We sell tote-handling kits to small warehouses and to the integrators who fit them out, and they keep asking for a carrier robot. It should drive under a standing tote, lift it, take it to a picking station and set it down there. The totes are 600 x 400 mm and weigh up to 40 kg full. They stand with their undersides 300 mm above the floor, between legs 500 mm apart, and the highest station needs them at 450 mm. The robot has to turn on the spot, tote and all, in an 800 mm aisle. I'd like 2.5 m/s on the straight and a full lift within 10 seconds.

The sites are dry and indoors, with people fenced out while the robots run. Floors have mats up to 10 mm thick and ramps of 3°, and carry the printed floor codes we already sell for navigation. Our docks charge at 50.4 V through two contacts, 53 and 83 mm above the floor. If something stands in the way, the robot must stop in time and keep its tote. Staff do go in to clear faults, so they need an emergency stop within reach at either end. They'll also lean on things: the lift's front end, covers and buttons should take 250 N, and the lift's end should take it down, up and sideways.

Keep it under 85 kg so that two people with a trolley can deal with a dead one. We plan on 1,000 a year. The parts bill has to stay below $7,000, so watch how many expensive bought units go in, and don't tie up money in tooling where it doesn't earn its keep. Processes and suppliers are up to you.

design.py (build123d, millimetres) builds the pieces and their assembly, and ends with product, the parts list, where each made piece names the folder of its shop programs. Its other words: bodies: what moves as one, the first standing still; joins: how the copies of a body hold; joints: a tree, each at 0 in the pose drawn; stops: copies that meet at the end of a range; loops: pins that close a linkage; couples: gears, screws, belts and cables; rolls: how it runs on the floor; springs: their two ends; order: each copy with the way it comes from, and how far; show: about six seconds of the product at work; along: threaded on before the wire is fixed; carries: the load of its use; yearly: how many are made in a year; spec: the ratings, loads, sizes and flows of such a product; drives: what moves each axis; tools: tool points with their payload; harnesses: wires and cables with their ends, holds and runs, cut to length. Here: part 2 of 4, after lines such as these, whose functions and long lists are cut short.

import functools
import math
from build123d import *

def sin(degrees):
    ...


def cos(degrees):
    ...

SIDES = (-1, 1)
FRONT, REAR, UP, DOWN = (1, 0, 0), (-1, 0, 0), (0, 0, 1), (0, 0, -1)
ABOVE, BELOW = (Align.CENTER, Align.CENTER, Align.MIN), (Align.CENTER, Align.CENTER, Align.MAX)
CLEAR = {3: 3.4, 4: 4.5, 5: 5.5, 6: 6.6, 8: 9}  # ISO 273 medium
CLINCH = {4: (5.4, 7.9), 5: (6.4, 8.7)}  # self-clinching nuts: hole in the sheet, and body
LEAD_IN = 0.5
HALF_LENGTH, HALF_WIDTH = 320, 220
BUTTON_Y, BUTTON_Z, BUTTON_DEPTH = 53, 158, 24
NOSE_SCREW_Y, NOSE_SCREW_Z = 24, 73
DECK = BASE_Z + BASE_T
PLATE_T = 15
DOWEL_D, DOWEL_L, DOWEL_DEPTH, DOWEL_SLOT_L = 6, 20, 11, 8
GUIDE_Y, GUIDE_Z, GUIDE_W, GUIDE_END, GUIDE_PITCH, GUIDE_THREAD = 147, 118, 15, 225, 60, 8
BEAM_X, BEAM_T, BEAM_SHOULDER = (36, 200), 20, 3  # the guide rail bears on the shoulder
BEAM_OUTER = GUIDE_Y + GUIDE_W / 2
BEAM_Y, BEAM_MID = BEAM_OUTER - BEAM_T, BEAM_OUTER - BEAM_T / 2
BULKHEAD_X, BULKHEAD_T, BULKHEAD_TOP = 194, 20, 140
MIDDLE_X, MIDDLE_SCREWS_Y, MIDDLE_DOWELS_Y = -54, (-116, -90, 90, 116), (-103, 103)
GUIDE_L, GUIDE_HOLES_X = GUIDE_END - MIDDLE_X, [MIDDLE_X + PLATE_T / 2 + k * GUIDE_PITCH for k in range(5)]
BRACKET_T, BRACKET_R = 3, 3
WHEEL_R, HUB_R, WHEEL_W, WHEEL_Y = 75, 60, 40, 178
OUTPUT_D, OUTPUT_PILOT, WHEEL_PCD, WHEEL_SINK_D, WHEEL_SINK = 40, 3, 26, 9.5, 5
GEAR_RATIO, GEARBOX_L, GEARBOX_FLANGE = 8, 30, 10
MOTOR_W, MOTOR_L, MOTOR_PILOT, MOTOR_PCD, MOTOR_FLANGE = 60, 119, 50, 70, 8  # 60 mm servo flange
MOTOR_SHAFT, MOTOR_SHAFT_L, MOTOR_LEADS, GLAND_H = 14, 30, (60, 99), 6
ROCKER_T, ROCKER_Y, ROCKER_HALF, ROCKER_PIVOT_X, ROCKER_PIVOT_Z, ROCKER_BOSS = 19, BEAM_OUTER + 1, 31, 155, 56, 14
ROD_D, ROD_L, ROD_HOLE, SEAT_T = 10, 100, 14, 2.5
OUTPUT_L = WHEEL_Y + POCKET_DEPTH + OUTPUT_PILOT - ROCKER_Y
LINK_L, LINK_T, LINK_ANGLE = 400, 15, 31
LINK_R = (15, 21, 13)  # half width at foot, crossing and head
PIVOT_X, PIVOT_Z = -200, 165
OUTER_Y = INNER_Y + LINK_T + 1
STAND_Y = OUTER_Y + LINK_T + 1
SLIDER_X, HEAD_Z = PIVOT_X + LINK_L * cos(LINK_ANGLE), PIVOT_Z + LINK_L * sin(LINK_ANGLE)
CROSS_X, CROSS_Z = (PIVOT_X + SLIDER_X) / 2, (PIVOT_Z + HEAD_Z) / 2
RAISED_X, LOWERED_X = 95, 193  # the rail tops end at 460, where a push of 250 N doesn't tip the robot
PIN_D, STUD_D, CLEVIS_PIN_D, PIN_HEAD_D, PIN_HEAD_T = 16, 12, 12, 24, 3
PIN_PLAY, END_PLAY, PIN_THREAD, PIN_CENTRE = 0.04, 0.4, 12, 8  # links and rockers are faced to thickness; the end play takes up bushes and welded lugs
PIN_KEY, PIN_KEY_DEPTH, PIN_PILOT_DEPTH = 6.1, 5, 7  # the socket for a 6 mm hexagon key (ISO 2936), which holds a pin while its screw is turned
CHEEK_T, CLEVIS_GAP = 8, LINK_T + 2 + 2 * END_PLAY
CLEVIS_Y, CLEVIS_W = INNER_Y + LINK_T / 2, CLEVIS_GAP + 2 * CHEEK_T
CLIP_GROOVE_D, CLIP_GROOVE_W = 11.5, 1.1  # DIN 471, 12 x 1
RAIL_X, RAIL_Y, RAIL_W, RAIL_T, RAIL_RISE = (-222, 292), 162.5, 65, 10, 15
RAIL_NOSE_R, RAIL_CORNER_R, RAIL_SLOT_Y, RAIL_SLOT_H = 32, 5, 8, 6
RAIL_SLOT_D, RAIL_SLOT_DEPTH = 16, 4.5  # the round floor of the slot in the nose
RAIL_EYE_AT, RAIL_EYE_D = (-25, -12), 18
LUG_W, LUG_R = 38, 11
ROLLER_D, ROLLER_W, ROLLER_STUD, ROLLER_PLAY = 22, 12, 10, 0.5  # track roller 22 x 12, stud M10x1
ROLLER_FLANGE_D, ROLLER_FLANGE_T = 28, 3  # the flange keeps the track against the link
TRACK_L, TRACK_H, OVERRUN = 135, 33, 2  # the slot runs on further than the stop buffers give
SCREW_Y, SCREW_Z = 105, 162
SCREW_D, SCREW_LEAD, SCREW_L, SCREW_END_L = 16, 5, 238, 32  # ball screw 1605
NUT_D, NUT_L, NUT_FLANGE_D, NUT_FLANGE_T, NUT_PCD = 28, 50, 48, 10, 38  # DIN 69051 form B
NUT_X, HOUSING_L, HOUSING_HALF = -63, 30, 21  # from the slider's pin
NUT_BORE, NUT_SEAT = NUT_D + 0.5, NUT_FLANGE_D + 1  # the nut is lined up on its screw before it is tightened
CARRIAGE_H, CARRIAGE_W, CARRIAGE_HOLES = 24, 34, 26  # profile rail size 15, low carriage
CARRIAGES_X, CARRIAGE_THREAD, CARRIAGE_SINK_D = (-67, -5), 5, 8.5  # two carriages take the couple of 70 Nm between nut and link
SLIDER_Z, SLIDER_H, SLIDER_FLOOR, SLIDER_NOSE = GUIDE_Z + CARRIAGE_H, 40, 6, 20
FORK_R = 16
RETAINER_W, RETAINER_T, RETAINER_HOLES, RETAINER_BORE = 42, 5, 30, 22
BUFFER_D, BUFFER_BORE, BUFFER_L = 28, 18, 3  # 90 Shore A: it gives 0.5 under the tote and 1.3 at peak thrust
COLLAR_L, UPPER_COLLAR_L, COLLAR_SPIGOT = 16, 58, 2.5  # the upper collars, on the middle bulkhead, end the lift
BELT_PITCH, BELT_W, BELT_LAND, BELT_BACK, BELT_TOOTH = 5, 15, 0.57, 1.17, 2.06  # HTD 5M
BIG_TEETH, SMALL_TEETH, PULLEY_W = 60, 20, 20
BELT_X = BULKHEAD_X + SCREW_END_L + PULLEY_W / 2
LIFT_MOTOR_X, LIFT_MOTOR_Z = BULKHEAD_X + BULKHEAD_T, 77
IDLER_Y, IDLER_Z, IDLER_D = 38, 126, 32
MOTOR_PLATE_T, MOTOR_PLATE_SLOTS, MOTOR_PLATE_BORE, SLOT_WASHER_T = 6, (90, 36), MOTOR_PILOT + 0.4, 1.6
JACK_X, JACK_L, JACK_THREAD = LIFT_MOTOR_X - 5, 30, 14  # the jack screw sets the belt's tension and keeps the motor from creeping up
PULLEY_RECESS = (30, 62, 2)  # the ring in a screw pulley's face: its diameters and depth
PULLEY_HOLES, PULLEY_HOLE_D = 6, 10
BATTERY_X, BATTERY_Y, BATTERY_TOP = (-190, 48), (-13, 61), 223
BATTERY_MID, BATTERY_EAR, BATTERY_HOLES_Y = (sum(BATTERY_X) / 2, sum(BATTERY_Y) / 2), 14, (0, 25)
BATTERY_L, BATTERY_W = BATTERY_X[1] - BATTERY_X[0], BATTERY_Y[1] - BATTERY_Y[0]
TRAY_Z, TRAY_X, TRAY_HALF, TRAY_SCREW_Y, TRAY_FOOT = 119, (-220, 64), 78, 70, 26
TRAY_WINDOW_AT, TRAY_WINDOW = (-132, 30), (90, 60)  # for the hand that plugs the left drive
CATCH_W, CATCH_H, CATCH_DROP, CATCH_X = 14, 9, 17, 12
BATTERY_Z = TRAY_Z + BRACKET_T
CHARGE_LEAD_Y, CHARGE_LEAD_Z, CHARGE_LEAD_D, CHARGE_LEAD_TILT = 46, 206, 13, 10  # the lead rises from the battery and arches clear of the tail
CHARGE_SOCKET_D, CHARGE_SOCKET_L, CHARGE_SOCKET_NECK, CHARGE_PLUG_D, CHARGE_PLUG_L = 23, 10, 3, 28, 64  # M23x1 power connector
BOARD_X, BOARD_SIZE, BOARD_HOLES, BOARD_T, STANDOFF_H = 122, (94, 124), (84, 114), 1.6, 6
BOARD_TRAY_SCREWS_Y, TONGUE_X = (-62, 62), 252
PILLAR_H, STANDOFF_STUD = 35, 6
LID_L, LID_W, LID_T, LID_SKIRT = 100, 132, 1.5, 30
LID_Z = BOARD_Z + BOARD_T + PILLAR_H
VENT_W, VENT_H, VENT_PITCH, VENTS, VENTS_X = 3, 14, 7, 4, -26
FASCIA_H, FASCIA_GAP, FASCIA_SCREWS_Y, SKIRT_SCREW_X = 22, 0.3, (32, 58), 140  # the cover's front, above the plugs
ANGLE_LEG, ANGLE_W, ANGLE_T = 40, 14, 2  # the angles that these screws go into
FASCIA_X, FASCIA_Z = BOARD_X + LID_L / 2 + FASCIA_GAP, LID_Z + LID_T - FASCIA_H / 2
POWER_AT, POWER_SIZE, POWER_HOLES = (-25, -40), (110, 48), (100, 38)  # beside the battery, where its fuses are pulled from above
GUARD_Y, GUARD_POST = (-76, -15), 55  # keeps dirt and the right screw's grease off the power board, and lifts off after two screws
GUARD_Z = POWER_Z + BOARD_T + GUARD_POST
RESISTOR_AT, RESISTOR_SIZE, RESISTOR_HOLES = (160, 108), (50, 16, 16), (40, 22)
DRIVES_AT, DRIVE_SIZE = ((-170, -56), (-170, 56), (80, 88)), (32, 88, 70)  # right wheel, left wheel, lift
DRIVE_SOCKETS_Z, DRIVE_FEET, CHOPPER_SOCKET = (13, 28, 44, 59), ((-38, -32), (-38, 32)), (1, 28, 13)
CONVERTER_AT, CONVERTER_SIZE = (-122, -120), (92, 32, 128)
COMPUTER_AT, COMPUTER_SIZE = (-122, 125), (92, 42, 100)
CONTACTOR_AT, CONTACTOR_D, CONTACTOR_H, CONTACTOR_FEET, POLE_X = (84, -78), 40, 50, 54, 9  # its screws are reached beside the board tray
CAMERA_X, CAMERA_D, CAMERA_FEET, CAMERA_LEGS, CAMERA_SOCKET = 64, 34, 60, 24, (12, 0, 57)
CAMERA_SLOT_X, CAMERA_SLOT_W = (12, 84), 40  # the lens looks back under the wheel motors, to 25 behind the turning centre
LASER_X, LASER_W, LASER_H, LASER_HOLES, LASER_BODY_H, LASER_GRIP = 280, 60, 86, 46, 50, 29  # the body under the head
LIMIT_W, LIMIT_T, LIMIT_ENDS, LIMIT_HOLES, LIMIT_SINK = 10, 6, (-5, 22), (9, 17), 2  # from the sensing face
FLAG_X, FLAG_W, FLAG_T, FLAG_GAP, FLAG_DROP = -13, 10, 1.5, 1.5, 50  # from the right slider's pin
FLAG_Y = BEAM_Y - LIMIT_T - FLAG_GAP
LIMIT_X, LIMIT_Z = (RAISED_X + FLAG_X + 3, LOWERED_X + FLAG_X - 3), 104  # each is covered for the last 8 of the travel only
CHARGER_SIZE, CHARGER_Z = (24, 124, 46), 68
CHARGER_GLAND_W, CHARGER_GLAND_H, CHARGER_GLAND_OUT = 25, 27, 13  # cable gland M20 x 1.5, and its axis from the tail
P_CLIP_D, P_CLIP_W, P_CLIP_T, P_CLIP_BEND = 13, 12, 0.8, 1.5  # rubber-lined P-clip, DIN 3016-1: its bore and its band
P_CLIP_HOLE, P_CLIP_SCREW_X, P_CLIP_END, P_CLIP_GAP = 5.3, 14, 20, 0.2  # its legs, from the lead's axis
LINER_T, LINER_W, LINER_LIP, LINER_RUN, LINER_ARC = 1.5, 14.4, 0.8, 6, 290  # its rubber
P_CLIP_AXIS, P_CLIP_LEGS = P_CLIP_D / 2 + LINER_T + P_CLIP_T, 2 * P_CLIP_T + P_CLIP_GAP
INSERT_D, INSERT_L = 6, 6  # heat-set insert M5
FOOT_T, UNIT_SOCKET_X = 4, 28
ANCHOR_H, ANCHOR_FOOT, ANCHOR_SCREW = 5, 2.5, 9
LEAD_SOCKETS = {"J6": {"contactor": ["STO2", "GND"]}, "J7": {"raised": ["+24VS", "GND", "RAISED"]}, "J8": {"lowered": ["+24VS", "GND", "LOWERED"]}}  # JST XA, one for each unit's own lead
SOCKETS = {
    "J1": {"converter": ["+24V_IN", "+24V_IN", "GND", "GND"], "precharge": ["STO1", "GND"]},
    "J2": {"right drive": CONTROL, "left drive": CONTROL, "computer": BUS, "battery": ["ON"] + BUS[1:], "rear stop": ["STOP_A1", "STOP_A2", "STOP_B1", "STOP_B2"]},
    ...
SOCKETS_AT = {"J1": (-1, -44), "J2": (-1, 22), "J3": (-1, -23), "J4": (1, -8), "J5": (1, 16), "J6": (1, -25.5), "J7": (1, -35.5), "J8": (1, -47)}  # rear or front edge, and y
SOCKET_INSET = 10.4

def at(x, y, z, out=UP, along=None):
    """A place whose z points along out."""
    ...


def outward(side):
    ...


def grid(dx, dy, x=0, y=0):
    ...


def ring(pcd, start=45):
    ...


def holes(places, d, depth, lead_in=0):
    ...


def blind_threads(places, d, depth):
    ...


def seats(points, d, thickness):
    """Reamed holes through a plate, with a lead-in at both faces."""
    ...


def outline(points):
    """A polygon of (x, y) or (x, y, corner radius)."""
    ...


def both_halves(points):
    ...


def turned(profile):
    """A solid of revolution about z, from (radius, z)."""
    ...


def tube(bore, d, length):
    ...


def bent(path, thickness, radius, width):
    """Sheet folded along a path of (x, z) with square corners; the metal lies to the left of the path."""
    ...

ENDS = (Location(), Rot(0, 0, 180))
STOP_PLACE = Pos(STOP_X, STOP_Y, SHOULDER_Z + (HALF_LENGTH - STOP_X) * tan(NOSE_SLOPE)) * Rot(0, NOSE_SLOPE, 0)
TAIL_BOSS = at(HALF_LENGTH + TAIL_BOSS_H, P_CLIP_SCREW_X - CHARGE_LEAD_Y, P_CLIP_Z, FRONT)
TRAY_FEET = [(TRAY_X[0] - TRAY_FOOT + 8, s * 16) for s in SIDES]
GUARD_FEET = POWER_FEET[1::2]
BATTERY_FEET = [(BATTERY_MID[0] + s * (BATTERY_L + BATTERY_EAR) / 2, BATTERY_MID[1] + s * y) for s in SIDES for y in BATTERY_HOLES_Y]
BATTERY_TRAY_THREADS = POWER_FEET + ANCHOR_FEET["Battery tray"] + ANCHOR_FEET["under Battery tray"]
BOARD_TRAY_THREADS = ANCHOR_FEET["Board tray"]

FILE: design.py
def make_spring_rod():
    with BuildPart() as rod:
        add(turned([(0, -13), (3.4, -13), (4, -12.4), (4, 0), (ROD_D / 2, 0), (ROD_D / 2, ROD_L), (8, ROD_L), (8, ROD_L + 6.4), (7.4, ROD_L + 7), (0, ROD_L + 7)]))
        add(hexagon(5, ROD_L + 3, 4), mode=Mode.SUBTRACT)
    return rod.part


def keyed(d, key, z, length):
    """A shaft with its DIN 6885 key along x, or the bore for it."""
    with BuildPart() as shaft:
        with BuildSketch(Plane.XY.offset(z)):
            Circle(d / 2)
            Rectangle(d / 2 + 0.4 * key, key, align=(Align.MIN, Align.CENTER))
        extrude(amount=length)
    return shaft.part


def make_motor_case():
    with BuildPart() as case:
        with BuildSketch():
            RectangleRounded(MOTOR_W, MOTOR_W, 3)
        extrude(amount=-MOTOR_FLANGE)
        holes([at(x, y, 0) for x, y in ring(MOTOR_PCD)], CLEAR[5], MOTOR_FLANGE)
        for start, end, width in ((MOTOR_FLANGE, MOTOR_L, MOTOR_W - 1), (MOTOR_FLANGE, 68, MOTOR_W), (69, 90, MOTOR_W), (91, MOTOR_L - 2, MOTOR_W)):  # stator, brake and encoder cap
            with BuildSketch(Plane.XY.offset(-start)) as section:
                Rectangle(width, width)
                chamfer(section.vertices(), 17.5)
            extrude(amount=start - end)
        Cylinder(MOTOR_PILOT / 2 - 0.01, 3, align=ABOVE)
        with Locations(*[at(MOTOR_W / 2, 0, -z, FRONT) for z in MOTOR_LEADS]):
            Cylinder(5, GLAND_H, align=ABOVE)
        holes([at(0, 0, 3)], 15.2, MOTOR_L - 12)
        holes([at(0, 0, -14)], 30.6, 52)
    return case.part


def make_motor_rotor():
    with BuildPart() as rotor:
        add(turned([(0, -100), (7.5, -100), (7.5, -65.9), (15, -65.9), (15, -14.1), (7.5, -14.1), (7.5, 4), (MOTOR_SHAFT / 2, 4),
                    (MOTOR_SHAFT / 2, MOTOR_SHAFT_L - LEAD_IN), (MOTOR_SHAFT / 2 - LEAD_IN, MOTOR_SHAFT_L), (0, MOTOR_SHAFT_L)]))
        add(keyed(MOTOR_SHAFT, 5, 5, 22))
    return rotor.part


def make_gearbox_case():
    with BuildPart() as case:
        with BuildSketch(Plane.XY.offset(-GEARBOX_FLANGE), Plane.XY.offset(-GEARBOX_L)):
            RectangleRounded(MOTOR_W, MOTOR_W, 3)
        extrude(amount=GEARBOX_FLANGE)
        nose = MOTOR_PILOT / 2 - 0.015
        add(turned([(0, -GEARBOX_L), (29, -GEARBOX_L), (29, 0), (nose, 0), (nose, OUTPUT_L - 8), (nose - 1, OUTPUT_L - 7), (0, OUTPUT_L - 7)]))
        holes([at(x, y, 0) for x, y in ring(MOTOR_PCD)], 5, GEARBOX_L)
        holes([at(0, 0, -GEARBOX_L, DOWN)], MOTOR_PILOT, 3.5, LEAD_IN)
        holes([at(0, 0, -GEARBOX_L, DOWN)], 26.2, GEARBOX_L + 12)
        holes([at(0, 0, OUTPUT_L)], OUTPUT_D + 0.2, OUTPUT_L - 11.9)
    return case.part


def make_gearbox_output():
    r = OUTPUT_D / 2 - 0.015
    with BuildPart() as output:
        add(turned([(0, 12), (r, 12), (r, OUTPUT_L - 0.8), (r - 0.8, OUTPUT_L), (0, OUTPUT_L)]))
        holes([at(x, y, OUTPUT_L) for x, y in ring(WHEEL_PCD, 0)], 5, 12)
    return output.part


def make_gearbox_input():
    with BuildPart() as sun:
        add(turned([(0, 4 - GEARBOX_L), (13, 4 - GEARBOX_L), (13, 3), (4, 3), (4, 11.8), (0, 11.8)]))
        add(keyed(MOTOR_SHAFT, 5, -GEARBOX_L, MOTOR_SHAFT_L + 1), mode=Mode.SUBTRACT)
    return sun.part


# ---- Scissors
def link(foot, crossing, head):
    stations = list(zip((0, LINK_L / 2, LINK_L), LINK_R))
    flank = []
    for (x0, r0), (x1, r1) in zip(stations, stations[1:]):
        lean = (r0 - r1) / (x1 - x0)
        flank += [(x + r * lean, r * math.sqrt(1 - lean ** 2)) for x, r in ((x0, r0), (x1, r1))]
    with BuildPart() as bar:
        with BuildSketch():
            with BuildLine():
                Line(*flank[:2])
                RadiusArc(*flank[1:3], LINK_R[1])
                Line(*flank[2:])
                mirror(about=Plane.XZ)
                for (x, y), tip in ((flank[0], -LINK_R[0]), (flank[3], LINK_L + LINK_R[2])):
                    ThreePointArc((x, y), (tip, 0), (x, -y))
            make_face()
        extrude(amount=LINK_T, dir=UP)
        for (x, _), d in zip(stations, (foot, crossing, head)):
            seats([(x, 0)], d, LINK_T)
    return bar.part


def make_inner_link():
    return link(CLEVIS_PIN_D + 2, PIN_D + 2, CLEVIS_PIN_D + 2)


def make_outer_link():
    return link(PIN_D + 2, STUD_D, ROLLER_STUD)


def pivot_profile(carried, carrier):
    """A pin's outline from the tip of its stud to its head; the shoulder lies at z = 0."""
    stud, journal, tip, head = STUD_D / 2 - 0.01, (PIN_D - PIN_PLAY) / 2, carrier - 1, -carried - 2 - END_PLAY
    return [(stud - LEAD_IN, tip), (stud, tip - LEAD_IN), (stud, 0), (journal - 0.3, 0), (journal, -0.3), (journal, head),
            (PIN_HEAD_D / 2, head), (PIN_HEAD_D / 2, head - PIN_HEAD_T)]


def pivot_pin(carried, carrier):
    profile = pivot_profile(carried, carrier)
    with BuildPart() as pin:
        add(turned([(0, profile[0][1])] + profile + [(PIN_CENTRE / 2, profile[-1][1]), (0, profile[-1][1] + PIN_CENTRE / 2)]))
        blind_threads([at(0, 0, profile[0][1])], 6, PIN_THREAD)
        holes([at(0, 0, profile[-1][1], DOWN)], PIN_KEY + 0.1, PIN_PILOT_DEPTH)
        add(hexagon(PIN_KEY, profile[-1][1], PIN_KEY_DEPTH), mode=Mode.SUBTRACT)
    return pin.part


def make_pivot_pin():
    return pivot_pin(LINK_T, PLATE_T)


def make_rocker_pin():
    return pivot_pin(ROCKER_T, BEAM_T)


CLIP_Z = CLEVIS_W + 2 * END_PLAY
CLEVIS_PROFILE = [((CLEVIS_PIN_D - PIN_PLAY) / 2 - 1, CLIP_Z + 4), ((CLEVIS_PIN_D - PIN_PLAY) / 2, CLIP_Z + 3), ((CLEVIS_PIN_D - PIN_PLAY) / 2, 0), (8, 0), (8, -2)]


def make_clevis_pin():
    with BuildPart() as pin:
        add(turned([(0, CLEVIS_PROFILE[0][1])] + CLEVIS_PROFILE + [(0, CLEVIS_PROFILE[-1][1])]))
        with Locations((0, 0, CLIP_Z)):
            add(tube(CLIP_GROOVE_D, PIN_D, CLIP_GROOVE_W), mode=Mode.SUBTRACT)
    return pin.part


def make_rail():
    with BuildPart() as rail:
        with BuildSketch():
            add(outline([(RAIL_X[0], -RAIL_W / 2, RAIL_CORNER_R), (RAIL_X[1], -RAIL_W / 2, RAIL_NOSE_R), (RAIL_X[1], RAIL_W / 2, RAIL_CORNER_R), (RAIL_X[0], RAIL_W / 2, RAIL_CORNER_R)]))
            with Locations(RAIL_EYE_AT):
                Circle(RAIL_EYE_D / 2, mode=Mode.SUBTRACT)
        extrude(amount=RAIL_T)
        with Locations((RAIL_X[1] - RAIL_SLOT_DEPTH + RAIL_SLOT_D / 2, RAIL_SLOT_Y, RAIL_T / 2)):
            Cylinder(RAIL_SLOT_D / 2, RAIL_SLOT_H, mode=Mode.SUBTRACT)
    return rail.part


def make_rail_lug():
    with BuildPart() as lug:
        with BuildSketch():
            add(outline(both_halves([(LUG_R - 1, -LUG_R, LUG_R), (LUG_W / 2, RAIL_RISE)])))
        extrude(amount=CHEEK_T)
        holes([at(0, 0, CHEEK_T)], CLEVIS_PIN_D, CHEEK_T)
    return lug.part


def make_roller_track():
    with BuildPart() as track:
        with BuildSketch():
            add(outline(both_halves([(TRACK_L / 2, RAIL_RISE - TRACK_H, 3), (TRACK_L / 2, RAIL_RISE)])))
            with Locations((0, -ROLLER_PLAY / 2)):
                RectangleRounded(LOWERED_X - RAISED_X + ROLLER_D + 2 * OVERRUN, ROLLER_D + ROLLER_PLAY, 7, mode=Mode.SUBTRACT)
        extrude(amount=ROLLER_W)
    return track.part


def make_roller_stud():
    with BuildPart() as stud:
        add(turned([(0, -ROLLER_W - 1), (8, -ROLLER_W - 1), (8, -ROLLER_W + 0.4), (6, -ROLLER_W + 0.4), (6, -2.4), (8, -2.4), (8, 0),
                    (ROLLER_STUD / 2, 0), (ROLLER_STUD / 2, LINK_T - 0.5), (ROLLER_STUD / 2 - 0.5, LINK_T), (0, LINK_T)]))
        add(hexagon(5, -ROLLER_W - 1, 4), mode=Mode.SUBTRACT)
    return stud.part


def make_roller():
    flange = -ROLLER_W - 2
    return turned([(6.05, -ROLLER_W + 0.5), (8.1, -ROLLER_W + 0.5), (8.1, flange - ROLLER_FLANGE_T), (ROLLER_FLANGE_D / 2, flange - ROLLER_FLANGE_T, 1), (ROLLER_FLANGE_D / 2, flange, 0.5),
                   (ROLLER_D / 2, flange), (ROLLER_D / 2, -1, 0.5), (8.1, -1), (8.1, -2.5), (6.05, -2.5)])


def make_bush(bore, length):
    r = bore / 2
    return turned([(r, 1), (r, 1 - length), (r + 0.7, 1 - length), (r + 1, 1.6 - length), (r + 1, 0), (r + 4, 0), (r + 4, 1)])


def make_circlip(groove):
    with BuildPart() as clip:
        with BuildSketch():
            with Locations((0, 0.4)):
                Circle(groove / 2 + 1.5)
            with Locations(*[(s * 2.4, -groove / 2 - 1.2) for s in SIDES]):
                Circle(1.7)
                Circle(0.8, mode=Mode.SUBTRACT)
            Circle(groove / 2, mode=Mode.SUBTRACT)
            Rectangle(1.6, groove, align=(Align.CENTER, Align.MAX), mode=Mode.SUBTRACT)
        extrude(amount=1)
    return clip.part


# ---- Lift drive
SLIDER_HALF, SLIDER_OUTER, SLIDER_TAIL = CARRIAGE_W / 2 + 1, CLEVIS_Y + CLEVIS_W / 2, CARRIAGES_X[0] - SLIDER_NOSE
SLIDER_PLAN = [(NUT_X, SCREW_Y - HOUSING_HALF, 1), (NUT_X + HOUSING_L, SCREW_Y - HOUSING_HALF, 1), (NUT_X + HOUSING_L, GUIDE_Y - SLIDER_HALF, 9), (SLIDER_NOSE, GUIDE_Y - SLIDER_HALF, 2),
               (SLIDER_NOSE, SLIDER_OUTER, 2), (-SLIDER_NOSE, SLIDER_OUTER, 2), (-SLIDER_NOSE, GUIDE_Y + SLIDER_HALF, 9), (SLIDER_TAIL, GUIDE_Y + SLIDER_HALF, 2),
               (SLIDER_TAIL, GUIDE_Y - SLIDER_HALF, 2), (NUT_X, GUIDE_Y - SLIDER_HALF, 9)]
CARRIAGE_SCREWS = [p for x in CARRIAGES_X for p in grid(CARRIAGE_HOLES, CARRIAGE_HOLES, x, GUIDE_Y)]


def make_left_slider():
    with BuildPart() as slider:
        with BuildSketch():
            add(outline(SLIDER_PLAN))
        extrude(amount=SLIDER_H)
        with BuildSketch(Plane.XY.offset(SLIDER_FLOOR)):  # the fork for the link, and ledges for the inner screws
            with Locations((0, CLEVIS_Y)):
                Rectangle(-2 * SLIDER_TAIL, CLEVIS_GAP)
            with Locations((NUT_X, 0)):
                Rectangle(HOUSING_L, SLIDER_OUTER, align=(Align.MAX, Align.MIN))
            add(outline([(NUT_X + HOUSING_L, SCREW_Y), (-NUT_X, SCREW_Y), (-NUT_X, CLEVIS_Y - CLEVIS_W / 2), (NUT_X + HOUSING_L, CLEVIS_Y - CLEVIS_W / 2, 8)]))
        extrude(amount=SLIDER_H, mode=Mode.SUBTRACT)
        with BuildSketch(Plane.XZ):  # the fork's ears are rounded
            with Locations((SLIDER_NOSE - FORK_R, SLIDER_H - FORK_R)):
                Rectangle(FORK_R + 1, FORK_R + 1, align=(Align.MIN, Align.MIN))
                Circle(FORK_R, mode=Mode.SUBTRACT)
        extrude(amount=-SLIDER_OUTER, mode=Mode.SUBTRACT)
        with Locations(*[at(x, y, SLIDER_H) for x, y in CARRIAGE_SCREWS]):
            CounterBoreHole(CLEAR[4] / 2, CARRIAGE_SINK_D / 2, SLIDER_H - SLIDER_FLOOR, SLIDER_H)
        holes([at(0, SLIDER_OUTER, PIVOT_Z - SLIDER_Z, outward(1))], CLEVIS_PIN_D, CLEVIS_W, LEAD_IN)
        nut = at(NUT_X, SCREW_Y, SCREW_Z - SLIDER_Z, REAR)
        holes([nut], NUT_BORE, HOUSING_L, LEAD_IN)
        holes([nut * Pos(0, 0, NUT_FLANGE_T)], NUT_SEAT, NUT_FLANGE_T)
        blind_threads([nut * Pos(x, y) for x, y in ring(NUT_PCD)], 5, 12)
    return slider.part


def make_right_slider():
    with BuildPart() as slider:
        mirror(make_left_slider(), about=Plane.XZ)
    return slider.part


FLAG_SCREWS = CARRIAGE_SCREWS[4::2]
FLAG_PATH = [(FLAG_Y - FLAG_SCREWS[0][1] - 6, 0), (0, 0), (0, -FLAG_DROP)]


def make_limit_flag():
    screws_at = [(FLAG_Y - y, FLAG_X - x) for x, y in FLAG_SCREWS]
    back, edge, rear, front = FLAG_PATH[0][0], -FLAG_T - 1, screws_at[0][1] + 6, screws_at[1][1] - 6
    with BuildPart() as flag:
        add(bent(FLAG_PATH, FLAG_T, FLAG_T, -2 * front))
        with BuildSketch():
            add(outline([(back, front, 2), (edge, front, 2), (edge, -FLAG_W / 2), (FLAG_T, -FLAG_W / 2), (FLAG_T, FLAG_W / 2), (edge, FLAG_W / 2), (edge, rear, 2), (back, rear, 2)]))
        extrude(amount=FLAG_DROP, both=True, mode=Mode.INTERSECT)
        holes([at(x, y, FLAG_T) for x, y in screws_at], CLEAR[4], FLAG_T)
    return flag.part


def guide_section(play):
    return outline(both_halves([(7.5 + play, 0), (7.5 + play, 5.5), (5.5 + play, 7.5), (5.5 + play, 9.5 - play), (7.5 + play, 11.5 - play), (7.5 + play, 14 + play), (6.5, 15 + play)]))


def make_guide_rail():
    with BuildPart() as rail:
        with BuildSketch(Plane.YZ.offset(MIDDLE_X)):
            add(guide_section(0))
        extrude(amount=GUIDE_L)
        with Locations(*[(x, 0, 15) for x in GUIDE_HOLES_X]):
            CounterBoreHole(CLEAR[4] / 2, 3.75, 5.3)
    return rail.part


def make_carriage():
    with BuildPart() as carriage:
        with Locations((0, 0, 4.3)):
            Box(39.4, CARRIAGE_W, CARRIAGE_H - 4.3, align=ABOVE)
            Box(61.4, CARRIAGE_W - 1, CARRIAGE_H - 5.5, align=ABOVE)  # end caps with wipers
        with BuildSketch(Plane.YZ):
            add(guide_section(0.05))
        extrude(amount=CARRIAGE_W, both=True, mode=Mode.SUBTRACT)
        holes([at(x, y, CARRIAGE_H) for x, y in grid(CARRIAGE_HOLES, CARRIAGE_HOLES)], 4, CARRIAGE_THREAD)
    return carriage.part


KEY_PLACE = at(3.2, 0, -SCREW_END_L - 15.5, FRONT, UP)  # DIN 6885 keyway, 1.8 deep


def make_key():
    with BuildPart() as key:
        with BuildSketch():
            SlotOverall(25, 3)
        extrude(amount=3)
    return key.part


def make_ball_screw():
    r, tip = SCREW_D / 2, -SCREW_END_L - 30
    with BuildPart() as screw:
        add(turned([(0, tip), (4.5, tip), (5, tip + 0.5), (5, -SCREW_END_L), (6, -SCREW_END_L), (6, 0), (r, 0), (r, SCREW_L - 0.8), (r - 0.8, SCREW_L), (5, SCREW_L),
                    (5, SCREW_L + 8), (4.8, SCREW_L + 8), (4.8, SCREW_L + 9.1), (5, SCREW_L + 9.1), (5, SCREW_L + 11), (4.5, SCREW_L + 11.5), (0, SCREW_L + 11.5)]))
        add(KEY_PLACE * make_key(), mode=Mode.SUBTRACT)
    return screw.part


def make_ball_nut():
    r, end = NUT_D / 2 - 0.01, NUT_L - NUT_FLANGE_T
    with BuildPart() as nut:
        add(turned([(SCREW_D / 2, -NUT_FLANGE_T), (NUT_FLANGE_D / 2, -NUT_FLANGE_T), (NUT_FLANGE_D / 2, 0), (r, 0), (r, end - 0.8), (r - 0.8, end), (SCREW_D / 2, end)]))
        Box(NUT_FLANGE_D + 2, 40, 2 * NUT_L, mode=Mode.INTERSECT)
        holes([at(x, y, 0) for x, y in ring(NUT_PCD)], CLEAR[5], NUT_FLANGE_T)
    return nut.part


def make_inner_ring(bore, d, width):
    r = bore / 2 + 0.16 * (d - bore)
    return turned([(bore / 2, 0), (r, 0), (r, width / 2 - 1.5), (r + 1.5, width / 2), (r, width / 2 + 1.5), (r, width), (bore / 2, width)])


def make_outer_ring(bore, d, width):
    r, rim = bore / 2 + 0.16 * (d - bore) + 0.06, d / 2 - 0.16 * (d - bore)
    return turned([(r, 0.4), (rim, 0.4), (rim, 0), (d / 2, 0, 0.3), (d / 2, width, 0.3), (rim, width), (rim, width - 0.4), (r, width - 0.4), (r, width / 2 + 1.5), (r + 1.5, width / 2), (r, width / 2 - 1.5)])


def make_lock_nut():
    with BuildPart() as nut:
        add(turned([(6, 0), (8.3, 0), (8.3, 5), (11, 5), (11, 14), (6, 14)]))
        Box(19, 19, 30, mode=Mode.INTERSECT)
    return nut.part


def make_bearing_retainer():
    with BuildPart() as retainer:
        with BuildSketch():
            RectangleRounded(RETAINER_W, RETAINER_W, 4)
            Circle(RETAINER_BORE / 2, mode=Mode.SUBTRACT)
            with GridLocations(RETAINER_HOLES, RETAINER_HOLES, 2, 2):
                Circle(CLEAR[4] / 2, mode=Mode.SUBTRACT)
        extrude(amount=RETAINER_T)
    return retainer.part


COLLAR_PROFILE = [(RETAINER_BORE / 2 - 0.55, -COLLAR_SPIGOT), (RETAINER_BORE / 2 - 0.05, LEAD_IN - COLLAR_SPIGOT), (RETAINER_BORE / 2 - 0.05, 0), (BUFFER_D / 2, 0), (BUFFER_D / 2, COLLAR_L)]


def make_stop_collar():
    return turned([(BUFFER_BORE / 2, -COLLAR_SPIGOT)] + COLLAR_PROFILE + [(BUFFER_BORE / 2, COLLAR_L)])


def make_upper_collar():
    return turned([(BUFFER_BORE / 2, -COLLAR_SPIGOT)] + COLLAR_PROFILE[:-1] + [(BUFFER_D / 2, UPPER_COLLAR_L), (BUFFER_BORE / 2, UPPER_COLLAR_L)])


def make_stop_buffer():
    return tube(BUFFER_BORE, BUFFER_D, BUFFER_L)


def make_motor_plate():
    with BuildPart() as plate:
        with BuildSketch():
            RectangleRounded(MOTOR_PLATE_SLOTS[0] + 20, MOTOR_W + 4, 4)
            Circle(MOTOR_PLATE_BORE / 2, mode=Mode.SUBTRACT)
            with GridLocations(*MOTOR_PLATE_SLOTS, 2, 2):  # the motor slides down to tension the belt
                SlotCenterToCenter(6, CLEAR[6], rotation=90, mode=Mode.SUBTRACT)
        extrude(amount=MOTOR_PLATE_T)
        holes([at(x, y, MOTOR_PLATE_T) for x, y in ring(MOTOR_PCD)], 5, MOTOR_PLATE_T)
    return plate.part


def pitch_radius(teeth):
    return teeth * BELT_PITCH / (2 * math.pi)


def make_pulley(teeth, bore, key, hub_d, hub_l):
    """The teeth lie about z = 0 and the hub above them; the set screw bears on the key."""
    tip, half = pitch_radius(teeth) - BELT_LAND, PULLEY_W / 2
    with BuildPart() as pulley:
        with BuildSketch():
            Circle(tip)
            with PolarLocations(tip, teeth):
                SlotOverall(2 * BELT_TOOTH + 0.2, 3.1, mode=Mode.SUBTRACT)
        extrude(amount=half - 1.5, both=True)
        with Locations((0, 0, -half), (0, 0, half - 1.5)):
            Cylinder(tip + 2.3, 1.5, align=ABOVE)
        add(turned([(0, half), (hub_d / 2, half), (hub_d / 2, half + hub_l - 1), (hub_d / 2 - 1, half + hub_l), (0, half + hub_l)]))
        if hub_d > PULLEY_RECESS[1]:
            with Locations((0, 0, half + hub_l - PULLEY_RECESS[2])):
                add(tube(*PULLEY_RECESS), mode=Mode.SUBTRACT)
            with PolarLocations(sum(PULLEY_RECESS[:2]) / 4, PULLEY_HOLES, 180 / PULLEY_HOLES):
                Hole(PULLEY_HOLE_D / 2)
        add(keyed(bore, key, -half, PULLEY_W + hub_l), mode=Mode.SUBTRACT)
        holes([at(hub_d / 2, 0, half + hub_l / 2, FRONT)], 4, hub_d / 2)
    return pulley.part


BIG_PULLEY, SMALL_PULLEY = (BIG_TEETH, 10, 3, 76, 10), (SMALL_TEETH, MOTOR_SHAFT, 5, 28, 8)

# The belt's wheels, anticlockwise seen from the front: y, z and pitch radius, negative where its back runs on an idler
BELT_WHEELS = [(SCREW_Y, SCREW_Z, pitch_radius(BIG_TEETH)), (-SCREW_Y, SCREW_Z, pitch_radius(BIG_TEETH)), (-IDLER_Y, IDLER_Z, -IDLER_D / 2 - BELT_BACK),
               (0, LIFT_MOTOR_Z, pitch_radius(SMALL_TEETH)), (IDLER_Y, IDLER_Z, -IDLER_D / 2 - BELT_BACK)]


def belt_spans(out):
    """The straight runs from wheel to wheel, so far outside the pitch line."""
    spans = []
    for (y0, z0, r0), (y1, z1, r1) in zip(BELT_WHEELS, BELT_WHEELS[1:] + BELT_WHEELS[:1]):
        angle = math.atan2(z1 - z0, y1 - y0) - math.acos((r0 - r1) / math.hypot(y1 - y0, z1 - z0))
        normal = Vector(math.cos(angle), math.sin(angle))
        spans.append((Vector(y0, z0) + normal * (r0 + out), Vector(y1, z1) + normal * (r1 + out)))
    return spans


def make_belt():
    with BuildPart() as belt:
        with BuildSketch():
            for out, mode in ((BELT_BACK, Mode.ADD), (-BELT_LAND, Mode.SUBTRACT)):
                spans = belt_spans(out)
                with BuildLine():
                    for (start, end), (following, _) in zip(spans, spans[1:] + spans[:1]):
                        Line(start, end)
                        TangentArc(end, following, tangent=end - start)
                make_face(mode=mode)
            for start, end in spans:  # teeth on the free runs only
                way = (end - start).normalized()
                inward = Vector(-way.Y, way.X) * (BELT_TOOTH - 1.5)
                with Locations(*[start + inward + way * s for s in range(15, int((end - start).length) - 14, BELT_PITCH)]):
                    Circle(1.5)
        extrude(amount=BELT_W / 2, both=True)
    return belt.part


def make_idler_stud():
    seat = BELT_X - LIFT_MOTOR_X - 9
    with BuildPart() as stud:
        add(turned([(0, -16), (3.4, -16), (4, -15.4), (4, 0), (6, 0), (6, seat + 18.1), (8, seat + 18.1), (8, seat + 20), (0, seat + 20)]))
        add(hexagon(14, 0, seat - 0.1))
    return stud.part


def make_idler():
    return turned([(6.05, -9), (IDLER_D / 2, -9, 0.6), (IDLER_D / 2, 9, 0.6), (6.05, 9)])


# ---- Electrics
TRAY_PATH = [(TRAY_X[0] - TRAY_FOOT, DECK), (TRAY_X[0], DECK), (TRAY_X[0], TRAY_Z), (TRAY_X[1], TRAY_Z)]


def make_battery_tray():
    rear, neck, wing, left = TRAY_X[0] - TRAY_FOOT, TRAY_X[0] + 12, POWER_AT[0] - POWER_SIZE[0] / 2, BATTERY_Y[1] + 2
    with BuildPart() as tray:
        add(bent(TRAY_PATH, BRACKET_T, BRACKET_R, 2 * TRAY_HALF + 2))
        with BuildSketch():
            add(outline([(rear - 1, -28), (wing, -28, 6), (wing, -TRAY_HALF, 6), (30, -TRAY_HALF, 6), (30, -15, 6), (TRAY_X[1] + 1, -15), (TRAY_X[1] + 1, left),
                         (30, left, 6), (30, TRAY_HALF, 6), (neck, TRAY_HALF, 6), (neck, 28, 4), (rear - 1, 28)]))
            with Locations(TRAY_WINDOW_AT):
                RectangleRounded(*TRAY_WINDOW, 10, mode=Mode.SUBTRACT)
        extrude(amount=BATTERY_TOP, mode=Mode.INTERSECT)
        holes([at(x, y, DECK + BRACKET_T) for x, y in TRAY_FEET], CLEAR[5], BRACKET_T)
        holes([at(MIDDLE_X + PLATE_T / 2, s * TRAY_SCREW_Y, BATTERY_Z) for s in SIDES], CLEAR[5], BRACKET_T)
        holes([at(x, y, BATTERY_Z) for x, y in BATTERY_FEET], CLINCH[5][0], BRACKET_T)
        holes([at(x, y, BATTERY_Z) for x, y in BATTERY_TRAY_THREADS], 3, BRACKET_T)
    return tray.part


def make_board_tray():
    left = [(BOARD_X - BOARD_SIZE[0] / 2 - 2, 70, 5), (LIFT_MOTOR_X, 70, 5), (LIFT_MOTOR_X, 14, 4), (TONGUE_X, 14, 4)]
    with BuildPart() as tray:
        with BuildSketch():
            add(outline(left + [(x, -y, r) for x, y, r in left[::-1]]))
            with Locations(*[(BULKHEAD_X + BULKHEAD_T / 2, y) for y in BOARD_TRAY_SCREWS_Y], (JACK_X, 0)):
                Circle(CLEAR[5] / 2, mode=Mode.SUBTRACT)
            with Locations(*grid(*BOARD_HOLES, BOARD_X)):
                Circle(CLEAR[3] / 2, mode=Mode.SUBTRACT)
        extrude(amount=BRACKET_T)
        holes([at(x, y, BRACKET_T) for x, y in BOARD_TRAY_THREADS], 3, BRACKET_T)
    return tray.part


LID_PATH = both_halves([(-LID_W / 2, -LID_SKIRT), (-LID_W / 2, 0)])


def make_inner_cover():
    with BuildPart() as lid:
        add(bent(LID_PATH, LID_T, LID_T, LID_L))
        fillet(lid.edges().filter_by(Axis.X).group_by(Axis.Z)[0], 4)
        holes([at(y, x, LID_T) for x, y in grid(*BOARD_HOLES)], CLEAR[3], LID_T)
        with BuildSketch(Plane.YZ):
            with Locations((-VENTS_X, VENT_H / 2 + 5 - LID_SKIRT)):
                with GridLocations(VENT_PITCH, 1, VENTS, 1):
                    SlotOverall(VENT_H, VENT_W, rotation=90)
            with Locations((BOARD_X - SKIRT_SCREW_X, FASCIA_Z - LID_Z)):
                Circle(CLEAR[3] / 2)
        extrude(amount=LID_W, both=True, mode=Mode.SUBTRACT)
    return lid.part


def make_cover_front():
    with BuildPart() as front:
        with BuildSketch():
            RectangleRounded(LID_W + 2 * LID_T, FASCIA_H, 2 * LID_T)
            with Locations(*[(s * y, 0) for s in SIDES for y in FASCIA_SCREWS_Y]):
                Circle(CLEAR[3] / 2, mode=Mode.SUBTRACT)
        extrude(amount=LID_T)
    return front.part


ANGLE_PATH = [(-ANGLE_LEG, 0), (0, 0), (0, ANGLE_LEG)]
ANGLE_HOLES = [at(0, 0, LID_W / 2 - y, FRONT) for y in FASCIA_SCREWS_Y] + [at(SKIRT_SCREW_X - FASCIA_X, 0, 0, DOWN)]


def make_cover_angle():
    with BuildPart() as angle:
        add(bent(ANGLE_PATH, ANGLE_T, ANGLE_T, ANGLE_W))
        holes(ANGLE_HOLES, 3, ANGLE_T)
    return angle.part


GUARD_PATH = [(GUARD_Y[0], BATTERY_Z), (GUARD_Y[0], GUARD_Z), (GUARD_Y[1], GUARD_Z)]


def make_power_guard():
    """A roof on two posts and its own side wall. The leads leave by its open ends."""
    with BuildPart() as guard:
        add(bent(GUARD_PATH, LID_T, LID_T, POWER_SIZE[0]))
        fillet(guard.edges().filter_by(Axis.X).group_by(Axis.Z)[0] + guard.edges().filter_by(Axis.Z).group_by(Axis.X)[-1], 4)
        holes([at(y, x - POWER_AT[0], GUARD_Z + LID_T) for x, y in GUARD_FEET], CLEAR[3], LID_T)
    return guard.part


def board(size, pattern):
    with BuildPart() as card:
        with BuildSketch():
            Rectangle(*size)
            with GridLocations(*pattern, 2, 2):
                Circle(1.6, mode=Mode.SUBTRACT)
        extrude(amount=BOARD_T)
    return card.part


def make_main_board():
    with BuildPart() as card:
        add(board(BOARD_SIZE, BOARD_HOLES))
        for ref in sorted(SOCKETS.keys() - LEAD_SOCKETS):  # pegs of the Micro-Fit 3.0 sockets
            (edge, y), columns = SOCKETS_AT[ref], sum(map(len, SOCKETS[ref].values())) // 2
            half = 1.5 * columns - 3.64 if columns > 3 else 0
            holes([at(edge * (BOARD_SIZE[0] / 2 - SOCKET_INSET + 5.82), y + v, BOARD_T) for v in {-half, half}], 3, BOARD_T)
    return card.part


def make_power_board():
    return board(POWER_SIZE, POWER_HOLES)


def socket(place, width, height, depth):
    """A plug's socket in the wall of a unit, with a rim 1 high."""
    with Locations(place):
        Box(width + 2.4, height + 2.4, 2, align=BELOW)
        Box(width + 0.4, height + 0.4, depth, align=BELOW, mode=Mode.SUBTRACT)


BATTERY_POWER, BATTERY_DATA = (BATTERY_X[1] + 1, 6, 196), (BATTERY_X[1] + 1, 40, 202)
CHARGE_WAY = Vector(-cos(CHARGE_LEAD_TILT), 0, sin(CHARGE_LEAD_TILT))
CHARGE_SOCKET = at(BATTERY_X[0] - CHARGE_SOCKET_NECK, CHARGE_LEAD_Y, CHARGE_LEAD_Z, tuple(CHARGE_WAY))


def make_battery():
    with BuildPart() as battery:
        with BuildSketch(Plane((*BATTERY_MID, BATTERY_Z))):
            RectangleRounded(BATTERY_L, BATTERY_W, 3)
        extrude(amount=BATTERY_TOP - BATTERY_Z)
        add(Pos(*BATTERY_MID, BATTERY_TOP) * make_battery_lid(), mode=Mode.SUBTRACT)
        with Locations((*BATTERY_MID, BATTERY_Z)):
            Box(BATTERY_L + 2 * BATTERY_EAR, BATTERY_W - 8, FOOT_T, align=ABOVE)
        holes([at(x, y, BATTERY_Z + FOOT_T) for x, y in BATTERY_FEET], CLEAR[5], FOOT_T)
        with Locations((*BATTERY_MID, BATTERY_TOP - 32)):  # flutes in the side walls
            with GridLocations(12, BATTERY_W, 15, 2):
                Box(5, 2, 44, mode=Mode.SUBTRACT)
        socket(at(*BATTERY_POWER, FRONT), 15.5, 8.2, 8)
        with Locations(*[at(*BATTERY_POWER, FRONT) * Pos(s * 3.6, 0, -1) for s in SIDES]):  # XT60 pins
            Cylinder(2.1, 7, align=BELOW)
        socket(at(*BATTERY_DATA, FRONT), 6.9, 6.9, 6)
        with Locations(CHARGE_SOCKET):
            Cylinder(CHARGE_SOCKET_D / 2, 2 * CHARGE_SOCKET_L)
    return battery.part


def make_charging_plug():
    r = CHARGE_SOCKET_D / 2
    return turned([(0, CHARGE_SOCKET_L), (r, CHARGE_SOCKET_L), (r, 2), (CHARGE_PLUG_D / 2, 2), (CHARGE_PLUG_D / 2, 16, 1), (r, 16), (CHARGE_LEAD_D / 2 + 2, CHARGE_PLUG_L, 1), (0, CHARGE_PLUG_L)])


def make_battery_lid():
    with BuildPart() as lid:
        with BuildSketch():
            RectangleRounded(BATTERY_L + 2, BATTERY_W + 2, 4)
        extrude(amount=-4)
        for depth, inset in ((2, 0), (3, 1)):  # its rim is crimped into the case
            with BuildSketch(Plane.XY.offset(-depth)):
                RectangleRounded(BATTERY_L - 2 * inset, BATTERY_W - 2 * inset, 3 - inset)
            extrude(amount=-1, mode=Mode.SUBTRACT)
        with Locations(at(BATTERY_L / 2, 0, -CATCH_DROP, FRONT, UP), at(CATCH_X - BATTERY_MID[0], BATTERY_W / 2, -CATCH_DROP, outward(1), UP)):
            with Locations((0, 0, -4)):  # two catches, whose tongues lie inside the case
                Box(CATCH_H, CATCH_W, 5, align=ABOVE)
                Box(CATCH_DROP - 1, CATCH_W, 2, align=(Align.MIN, Align.CENTER, Align.MIN))
    return lid.part


def make_servo_drive():
    depth, width, height = DRIVE_SIZE
    with BuildPart() as drive:
        Box(*DRIVE_SIZE, align=(Align.MAX, Align.CENTER, Align.MIN))
        Box(depth + 12, width, FOOT_T, align=(Align.MAX, Align.CENTER, Align.MIN))
        with Locations((-depth, 0, FOOT_T + 6)):  # cooling fins
            with GridLocations(1, 7, 1, 11):
                Box(12, 4, height, align=ABOVE, mode=Mode.SUBTRACT)
        holes([at(x, y, FOOT_T) for x, y in DRIVE_FEET], CLEAR[4], FOOT_T)
        for z, size in zip(DRIVE_SOCKETS_Z, ((6.9, 6.9, 6), (13.8, 9.6, 9), (10.2, 5.2, 6), (9.9, 6.9, 6))):  # encoder, motor, supply, control
            socket(at(1, 0, z, FRONT), *size)
        socket(at(*CHOPPER_SOCKET, FRONT), 5.4, 9.6, 9)
    return drive.part


def make_brake_resistor():
    with BuildPart() as resistor:
        Box(*RESISTOR_SIZE, align=ABOVE)
        chamfer(resistor.edges().filter_by(Axis.X).group_by(Axis.Z)[-1], 3)
        Box(RESISTOR_SIZE[0], RESISTOR_HOLES[1] + 7, 2, align=ABOVE)
        holes([at(x, y, 2) for x, y in grid(*RESISTOR_HOLES)[::3]], CLEAR[3], 2)
    return resistor.part


def finned_unit(length, width, height):
    with BuildPart() as unit:
        Box(length, width, height, align=ABOVE)
        fillet(unit.edges().filter_by(Axis.Z), 2)
        Box(length + 24, width - 8, FOOT_T, align=ABOVE)
        holes([at(s * (length / 2 + 6), 0, FOOT_T) for s in SIDES], CLEAR[4], FOOT_T)
        with Locations((0, 0, 0.42 * height)):
            with GridLocations(8, width, 10, 2):
                Box(4, 4, 0.6 * height, mode=Mode.SUBTRACT)
    return unit.part


def make_converter():
    with BuildPart() as converter:
        add(finned_unit(*CONVERTER_SIZE))
        socket(at(-UNIT_SOCKET_X, 0, CONVERTER_SIZE[2] + 1), 10.2, 5.2, 6)
        socket(at(UNIT_SOCKET_X, 0, CONVERTER_SIZE[2] + 1), 6.9, 6.9, 6)
        with BuildSketch(Plane.XY.offset(CONVERTER_SIZE[2])):  # the sunk field for its label
            RectangleRounded(34, 22, 2)
        extrude(amount=-0.5, mode=Mode.SUBTRACT)
    return converter.part


def make_computer():
    with BuildPart() as computer:
        add(finned_unit(*COMPUTER_SIZE))
        socket(at(UNIT_SOCKET_X, 0, COMPUTER_SIZE[2] + 1), 6.9, 6.9, 6)
        with Locations((-32, -8, COMPUTER_SIZE[2])):  # stub aerial
            add(turned([(0, 0), (5, 0), (4, 40, 3), (0, 40)]))
    return computer.part


def make_contactor():
    with BuildPart() as contactor:
        add(turned([(0, 0), (CONTACTOR_D / 2, 0), (CONTACTOR_D / 2, CONTACTOR_H - 2, 2), (0, CONTACTOR_H - 2)]))
        with BuildSketch():
            SlotCenterToCenter(CONTACTOR_FEET, 12)
        extrude(amount=FOOT_T)
        holes([at(s * CONTACTOR_FEET / 2, 0, FOOT_T) for s in SIDES], CLEAR[4], FOOT_T)
        poles = [at(s * POLE_X, 0, CONTACTOR_H) for s in SIDES]
        with Locations(*poles):
            Cylinder(5, 2, align=BELOW)
        holes(poles, 4, 9)
        with Locations((0, 0, CONTACTOR_H - 2)):  # barrier between the poles
            Box(2, 26, 9, align=ABOVE)
    return contactor.part


def make_camera():
    with BuildPart() as camera:
        with Locations((0, 0, CAMERA_LEGS)):
            Box(42, CAMERA_SLOT_W + 6, CAMERA_SOCKET[2] - 1 - CAMERA_LEGS, align=ABOVE)
        fillet(camera.edges().filter_by(Axis.Z), 4)
        Box(20, CAMERA_FEET + 12, FOOT_T, align=ABOVE)
        Box(20, CAMERA_SLOT_W + 6, CAMERA_LEGS, align=ABOVE)
        Box(20, CAMERA_SLOT_W, CAMERA_LEGS, align=ABOVE, mode=Mode.SUBTRACT)
        holes([at(0, s * CAMERA_FEET / 2, FOOT_T) for s in SIDES], CLEAR[4], FOOT_T)
        with Locations((0, 0, CAMERA_LEGS)):  # lens and ring light
            add(turned([(0, 0), (0, -4), (7, -4), (7, -1), (CAMERA_D / 2, -1), (CAMERA_D / 2, 0)]))
        socket(at(*CAMERA_SOCKET), 6.9, 6.9, 6)
    return camera.part


def make_laser_scanner():
    with BuildPart() as laser:
        Box(LASER_W, LASER_W, LASER_BODY_H, align=ABOVE)
        fillet(laser.edges().filter_by(Axis.Z), 4)
        add(turned([(0, LASER_BODY_H), (26, LASER_BODY_H), (26, LASER_BODY_H + 10), (25, LASER_BODY_H + 10), (22, LASER_H, 3), (0, LASER_H)]))
        with Locations(*[at(x, y, LASER_BODY_H) for x, y in grid(LASER_HOLES, LASER_HOLES)]):
            CounterBoreHole(CLEAR[4] / 2, 4, LASER_BODY_H - LASER_GRIP, LASER_BODY_H)
    return laser.part


def make_limit_sensor():
    """Its sensing face looks away from the beam, at the slider's flag."""
    with BuildPart() as sensor:
        with Locations((sum(LIMIT_ENDS) / 2, 0)):
            Box(LIMIT_ENDS[1] - LIMIT_ENDS[0], LIMIT_W, LIMIT_T, align=ABOVE)
        chamfer(sensor.edges().group_by(Axis.X)[0], 0.5)
        with Locations(*[at(x, 0, LIMIT_T) for x in LIMIT_HOLES]):
            CounterBoreHole(CLEAR[3] / 2, 3.1, LIMIT_SINK, LIMIT_T)
    return sensor.part


def make_tie_anchor():
    with BuildPart() as anchor:
        with BuildSketch():
            with Locations((ANCHOR_SCREW / 2, 0)):
                RectangleRounded(ANCHOR_SCREW + 10, 9.5, 2)
        extrude(amount=ANCHOR_FOOT)
        Box(9, 7, ANCHOR_H, align=ABOVE)
        with Locations((0, 0, 1)):  # the tunnel for the tie
            Box(5, 10, ANCHOR_H - 2.5, align=ABOVE, mode=Mode.SUBTRACT)
        holes([at(ANCHOR_SCREW, 0, ANCHOR_FOOT)], CLEAR[3], ANCHOR_FOOT)
    return anchor.part


def make_stop_body():
    with BuildPart() as body:
        add(turned([(0, -BUTTON_DEPTH), (7.5, -BUTTON_DEPTH), (7.5, -10), (8, -10), (8, 0), (14, 0), (14, 5, 1), (6.6, 5), (6.6, -2), (0, -2)]))
    return body.part


def make_stop_head():
    with BuildPart() as head:
        add(turned([(0, 1), (6.5, 1), (6.5, 8), (14, 8), (15.5, 21, 2), (9, 23), (0, 23)]))
        with Locations((0, 0, 16)):  # finger grips
            with PolarLocations(16.6, 12):
                Cylinder(2, 16, mode=Mode.SUBTRACT)
    return head.part


def make_lit_button():
    return turned([(0, -BUTTON_DEPTH), (7, -BUTTON_DEPTH), (7, -14), (8, -14), (8, 0), (10, 0), (9, 1.8), (7, 1.8), (7, 1.2), (6, 1.2), (6, 2), (0, 2)])


CONTACTS = [Pos(-CHARGER_SIZE[0], 0, s * 15) for s in SIDES]
CHARGER_GLAND = at(-CHARGER_GLAND_OUT, CHARGE_LEAD_Y, CHARGER_SIZE[2] / 2 + CHARGER_GLAND_H, UP, (0, 1, 0))


def make_charging_block():
    with BuildPart() as block:
        Box(*CHARGER_SIZE, align=(Align.MAX, Align.CENTER, Align.CENTER))
        fillet(block.edges().filter_by(Axis.X), 4)
        with Locations(*[at(-CHARGER_SIZE[0], s * NOSE_SCREW_Y, NOSE_SCREW_Z - CHARGER_Z, REAR) for s in SIDES]):
            CounterBoreHole(CLEAR[4] / 2, 4, 7, CHARGER_SIZE[0])
        with Locations(CHARGER_GLAND):
            add(hexagon(CHARGER_GLAND_W, -CHARGER_GLAND_H, CHARGER_GLAND_H - 10))
            add(turned([(0, -10), (CHARGER_GLAND_W / 2 - 0.5, -10), (CHARGER_GLAND_W / 2 - 0.5, 0, 5), (0, 0)]))
        with Locations(*CONTACTS):
            add(make_charging_contact(), mode=Mode.SUBTRACT)
    return block.part


def make_charging_contact():
    with BuildPart() as contact:
        Box(4, CHARGER_SIZE[1] - 24, 10)
        chamfer(contact.edges().filter_by(Axis.Z).group_by(Axis.X)[0], 1.5)
        with Locations((3, 0, 0)):  # its foot is moulded into the block
            Box(2, CHARGER_SIZE[1] - 16, 10)
    return contact.part


# ---- Standard parts
def hexagon(across, z, height):
    with BuildPart() as prism:
        with BuildSketch(Plane.XY.offset(z)):
            RegularPolygon(across / 2, 6, major_radius=False)
        extrude(amount=height)
    return prism.part


def shank(d, length):
    return [(0, -length), (0.39 * d, -length), (d / 2, 0.11 * d - length), (d / 2, 0)]


@functools.cache
def make_screw(size):
    """A socket cap screw (ISO 4762) or button head screw (ISO 7380)."""
    d, length = map(int, size.split(" M")[1].split("x"))
    if size.startswith("ISO4762"):
        r, height, key = {3: 2.75, 4: 3.5, 5: 4.25, 6: 5, 8: 6.5}[d], d, {3: 2.5, 4: 3, 5: 4, 6: 5, 8: 6}[d]
        head = [(r, 0), (r, 0.9 * d), (r - 0.1 * d, d), (0, d)]
    else:
        r, height, key = {3: 2.85, 4: 3.8, 5: 4.75, 6: 5.25, 8: 7}[d], 0.55 * d, {3: 2, 4: 2.5, 5: 3, 6: 4, 8: 5}[d]
        head = [(r, 0), (r, 0.15 * height), (0.8 * r, 0.65 * height), (0.45 * r, height), (0, height)]
    with BuildPart() as screw:
        add(turned(shank(d, length) + head))
        add(hexagon(key, 0.45 * height, height), mode=Mode.SUBTRACT)
    return screw.part


def make_set_screw(d, length):
    with BuildPart() as screw:
        add(turned(shank(d, length) + [(0, 0)]))
        add(hexagon(d / 2, -2.3, 2.3), mode=Mode.SUBTRACT)
    return screw.part


def make_nut(d, across, height):
    with BuildPart() as nut:
        add(hexagon(across, 0, height))
        holes([at(0, 0, height)], d, height)
    return nut.part


def make_castor_nut():
    """ISO 7040, M5, with its nylon insert."""
    with BuildPart() as nut:
        add(make_nut(5, 8, 4.7))
        add(turned([(2.5, 4.7), (3.75, 4.7), (3.2, 6.2), (2.5, 6.2)]))
    return nut.part


def make_clinch_nut(d):
    hole, body = CLINCH[d]
    return turned([(d / 2, -0.9), (hole / 2, -0.9), (hole / 2, 0), (body / 2, 0), (body / 2, 2), (d / 2, 2)])


def make_insert():
    with BuildPart() as insert:
        Cylinder(INSERT_D / 2, INSERT_L, align=BELOW)
        holes([Location()], 5, INSERT_L)
    return insert.part


def make_p_clip_band():
    """The band as its screw has closed it. The lead runs along y."""
    loop, bend, leg = P_CLIP_AXIS - P_CLIP_T / 2, P_CLIP_BEND + P_CLIP_T / 2, 1.5 * P_CLIP_T + P_CLIP_GAP
    fall = math.degrees(math.asin((P_CLIP_AXIS - leg - bend) / (loop + bend)))
    bend_x = (loop + bend) * cos(fall)
    with BuildPart() as band:
        with BuildLine(Plane.XZ) as path:
            Line((P_CLIP_END, P_CLIP_T / 2), (0, P_CLIP_T / 2))
            CenterArc((0, P_CLIP_AXIS), loop, -90, -270 - fall)
            CenterArc((bend_x, leg + bend), bend, 180 - fall, 90 + fall)
            Line((bend_x, leg), (P_CLIP_END, leg))
        with BuildSketch(at(P_CLIP_END, 0, P_CLIP_T / 2, REAR)):
            Rectangle(P_CLIP_W, P_CLIP_T)
        sweep(path=path.line)
        holes([at(P_CLIP_SCREW_X, 0, P_CLIP_LEGS)], P_CLIP_HOLE, P_CLIP_LEGS)
        fillet(band.edges().filter_by(Axis.Z).group_by(Axis.X)[-1], 0.4 * P_CLIP_W)
    return band.part


def make_p_clip_liner():
    with BuildPart() as liner:
        with BuildSketch(Plane.YZ) as channel:  # its lips grip the band's edges
            with Locations((0, (P_CLIP_T + LINER_T - LINER_LIP) / 2)):
                Rectangle(LINER_W, P_CLIP_T + LINER_T + LINER_LIP)
            with Locations((0, P_CLIP_T / 2)):
                Rectangle(P_CLIP_W + 0.1, P_CLIP_T + 0.1, mode=Mode.SUBTRACT)
            Rectangle(P_CLIP_W - 4, LINER_LIP, align=(Align.CENTER, Align.MAX), mode=Mode.SUBTRACT)
        extrude(amount=LINER_RUN)
        revolve(channel.sketch, axis=Axis((0, 0, P_CLIP_AXIS), (0, 1, 0)), revolution_arc=LINER_ARC)
        split(bisect_by=Plane.XY)  # the screw presses the lips flat on the seat
    return liner.part


def make_dowel():
    r = DOWEL_D / 2
    return turned([(0, 0), (r - 0.6, 0), (r, 0.6), (r, DOWEL_L - 0.6), (r - 0.6, DOWEL_L), (0, DOWEL_L)])


def make_standoff(height):
    with BuildPart() as standoff:
        Cylinder(3.25, height, align=ABOVE)
        chamfer(standoff.edges().filter_by(GeomType.CIRCLE), 0.44)
        add(hexagon(5.5, 0, height), rotation=(0, 0, 30), mode=Mode.INTERSECT)
        add(turned(shank(3, STANDOFF_STUD)[:-1] + [(1.5, -0.75), (1.18, -0.75), (1.18, 0), (0, 0)]))  # the stud and its undercut
        holes([at(0, 0, height)], 3, min(height - 1.5, STANDOFF_STUD))
    return standoff.part


# ---- Where the copies stand
AXLES = [at(0, s * ROCKER_Y, WHEEL_R, outward(s), REAR) for s in SIDES]
WHEELS = [axle * Pos(0, 0, WHEEL_Y - ROCKER_Y) for axle in AXLES]
MOTORS = [axle * Pos(0, 0, -GEARBOX_L) for axle in AXLES] + [at(LIFT_MOTOR_X, 0, LIFT_MOTOR_Z, FRONT)]
SPINDLES = [at(BULKHEAD_X, s * SCREW_Y, SCREW_Z, REAR, UP) for s in SIDES]
NUTS = [at(SLIDER_X + NUT_X, s * SCREW_Y, SCREW_Z, FRONT) for s in SIDES]
COLLARS = [spindle * Pos(0, 0, RETAINER_T) for spindle in SPINDLES] + [at(MIDDLE_X + PLATE_T, s * SCREW_Y, SCREW_Z, FRONT) for s in SIDES]
BIG_PULLEYS = [at(BELT_X, s * SCREW_Y, SCREW_Z, FRONT, UP) for s in SIDES]
MOTOR_PULLEY = at(BELT_X, 0, LIFT_MOTOR_Z, REAR)
PIVOTS = [at(x, s * y, z, outward(s)) for x, y, z in ((CROSS_X, OUTER_Y, CROSS_Z), (PIVOT_X, STAND_Y, PIVOT_Z)) for s in SIDES]  # crossings, then feet
ROCKER_PIVOTS = [at(ROCKER_PIVOT_X, s * BEAM_OUTER, ROCKER_PIVOT_Z, outward(-s)) for s in SIDES]
PIN_WASHERS = [p * Pos(0, 0, PLATE_T) for p in PIVOTS] + [p * Pos(0, 0, BEAM_T) for p in ROCKER_PIVOTS]
CLEVISES = [at(x, s * SLIDER_OUTER, z, outward(-s)) for x, z in ((SLIDER_X, PIVOT_Z), (PIVOT_X, HEAD_Z)) for s in SIDES]  # sliders, then rails
ROLLERS = [at(SLIDER_X, s * OUTER_Y, HEAD_Z, outward(s)) for s in SIDES]
STOPS = [end * STOP_PLACE for end in ENDS]
BUTTONS = [at(HALF_LENGTH, s * BUTTON_Y, BUTTON_Z, FRONT) for s in SIDES]
LIMITS = [at(x, -BEAM_Y, LIMIT_Z, outward(1), way) for x, way in zip(LIMIT_X, (FRONT, REAR))]
POLES = [Pos(CONTACTOR_AT[0] + s * POLE_X, CONTACTOR_AT[1], DECK + CONTACTOR_H) for s in SIDES]
ANGLES = [at(FASCIA_X, s * LID_W / 2, FASCIA_Z, outward(-s)) for s in SIDES]
CHARGER_PLACE = Pos(-HALF_LENGTH, 0, CHARGER_Z)
P_CLIP_SEAT = ENDS[1] * TAIL_BOSS
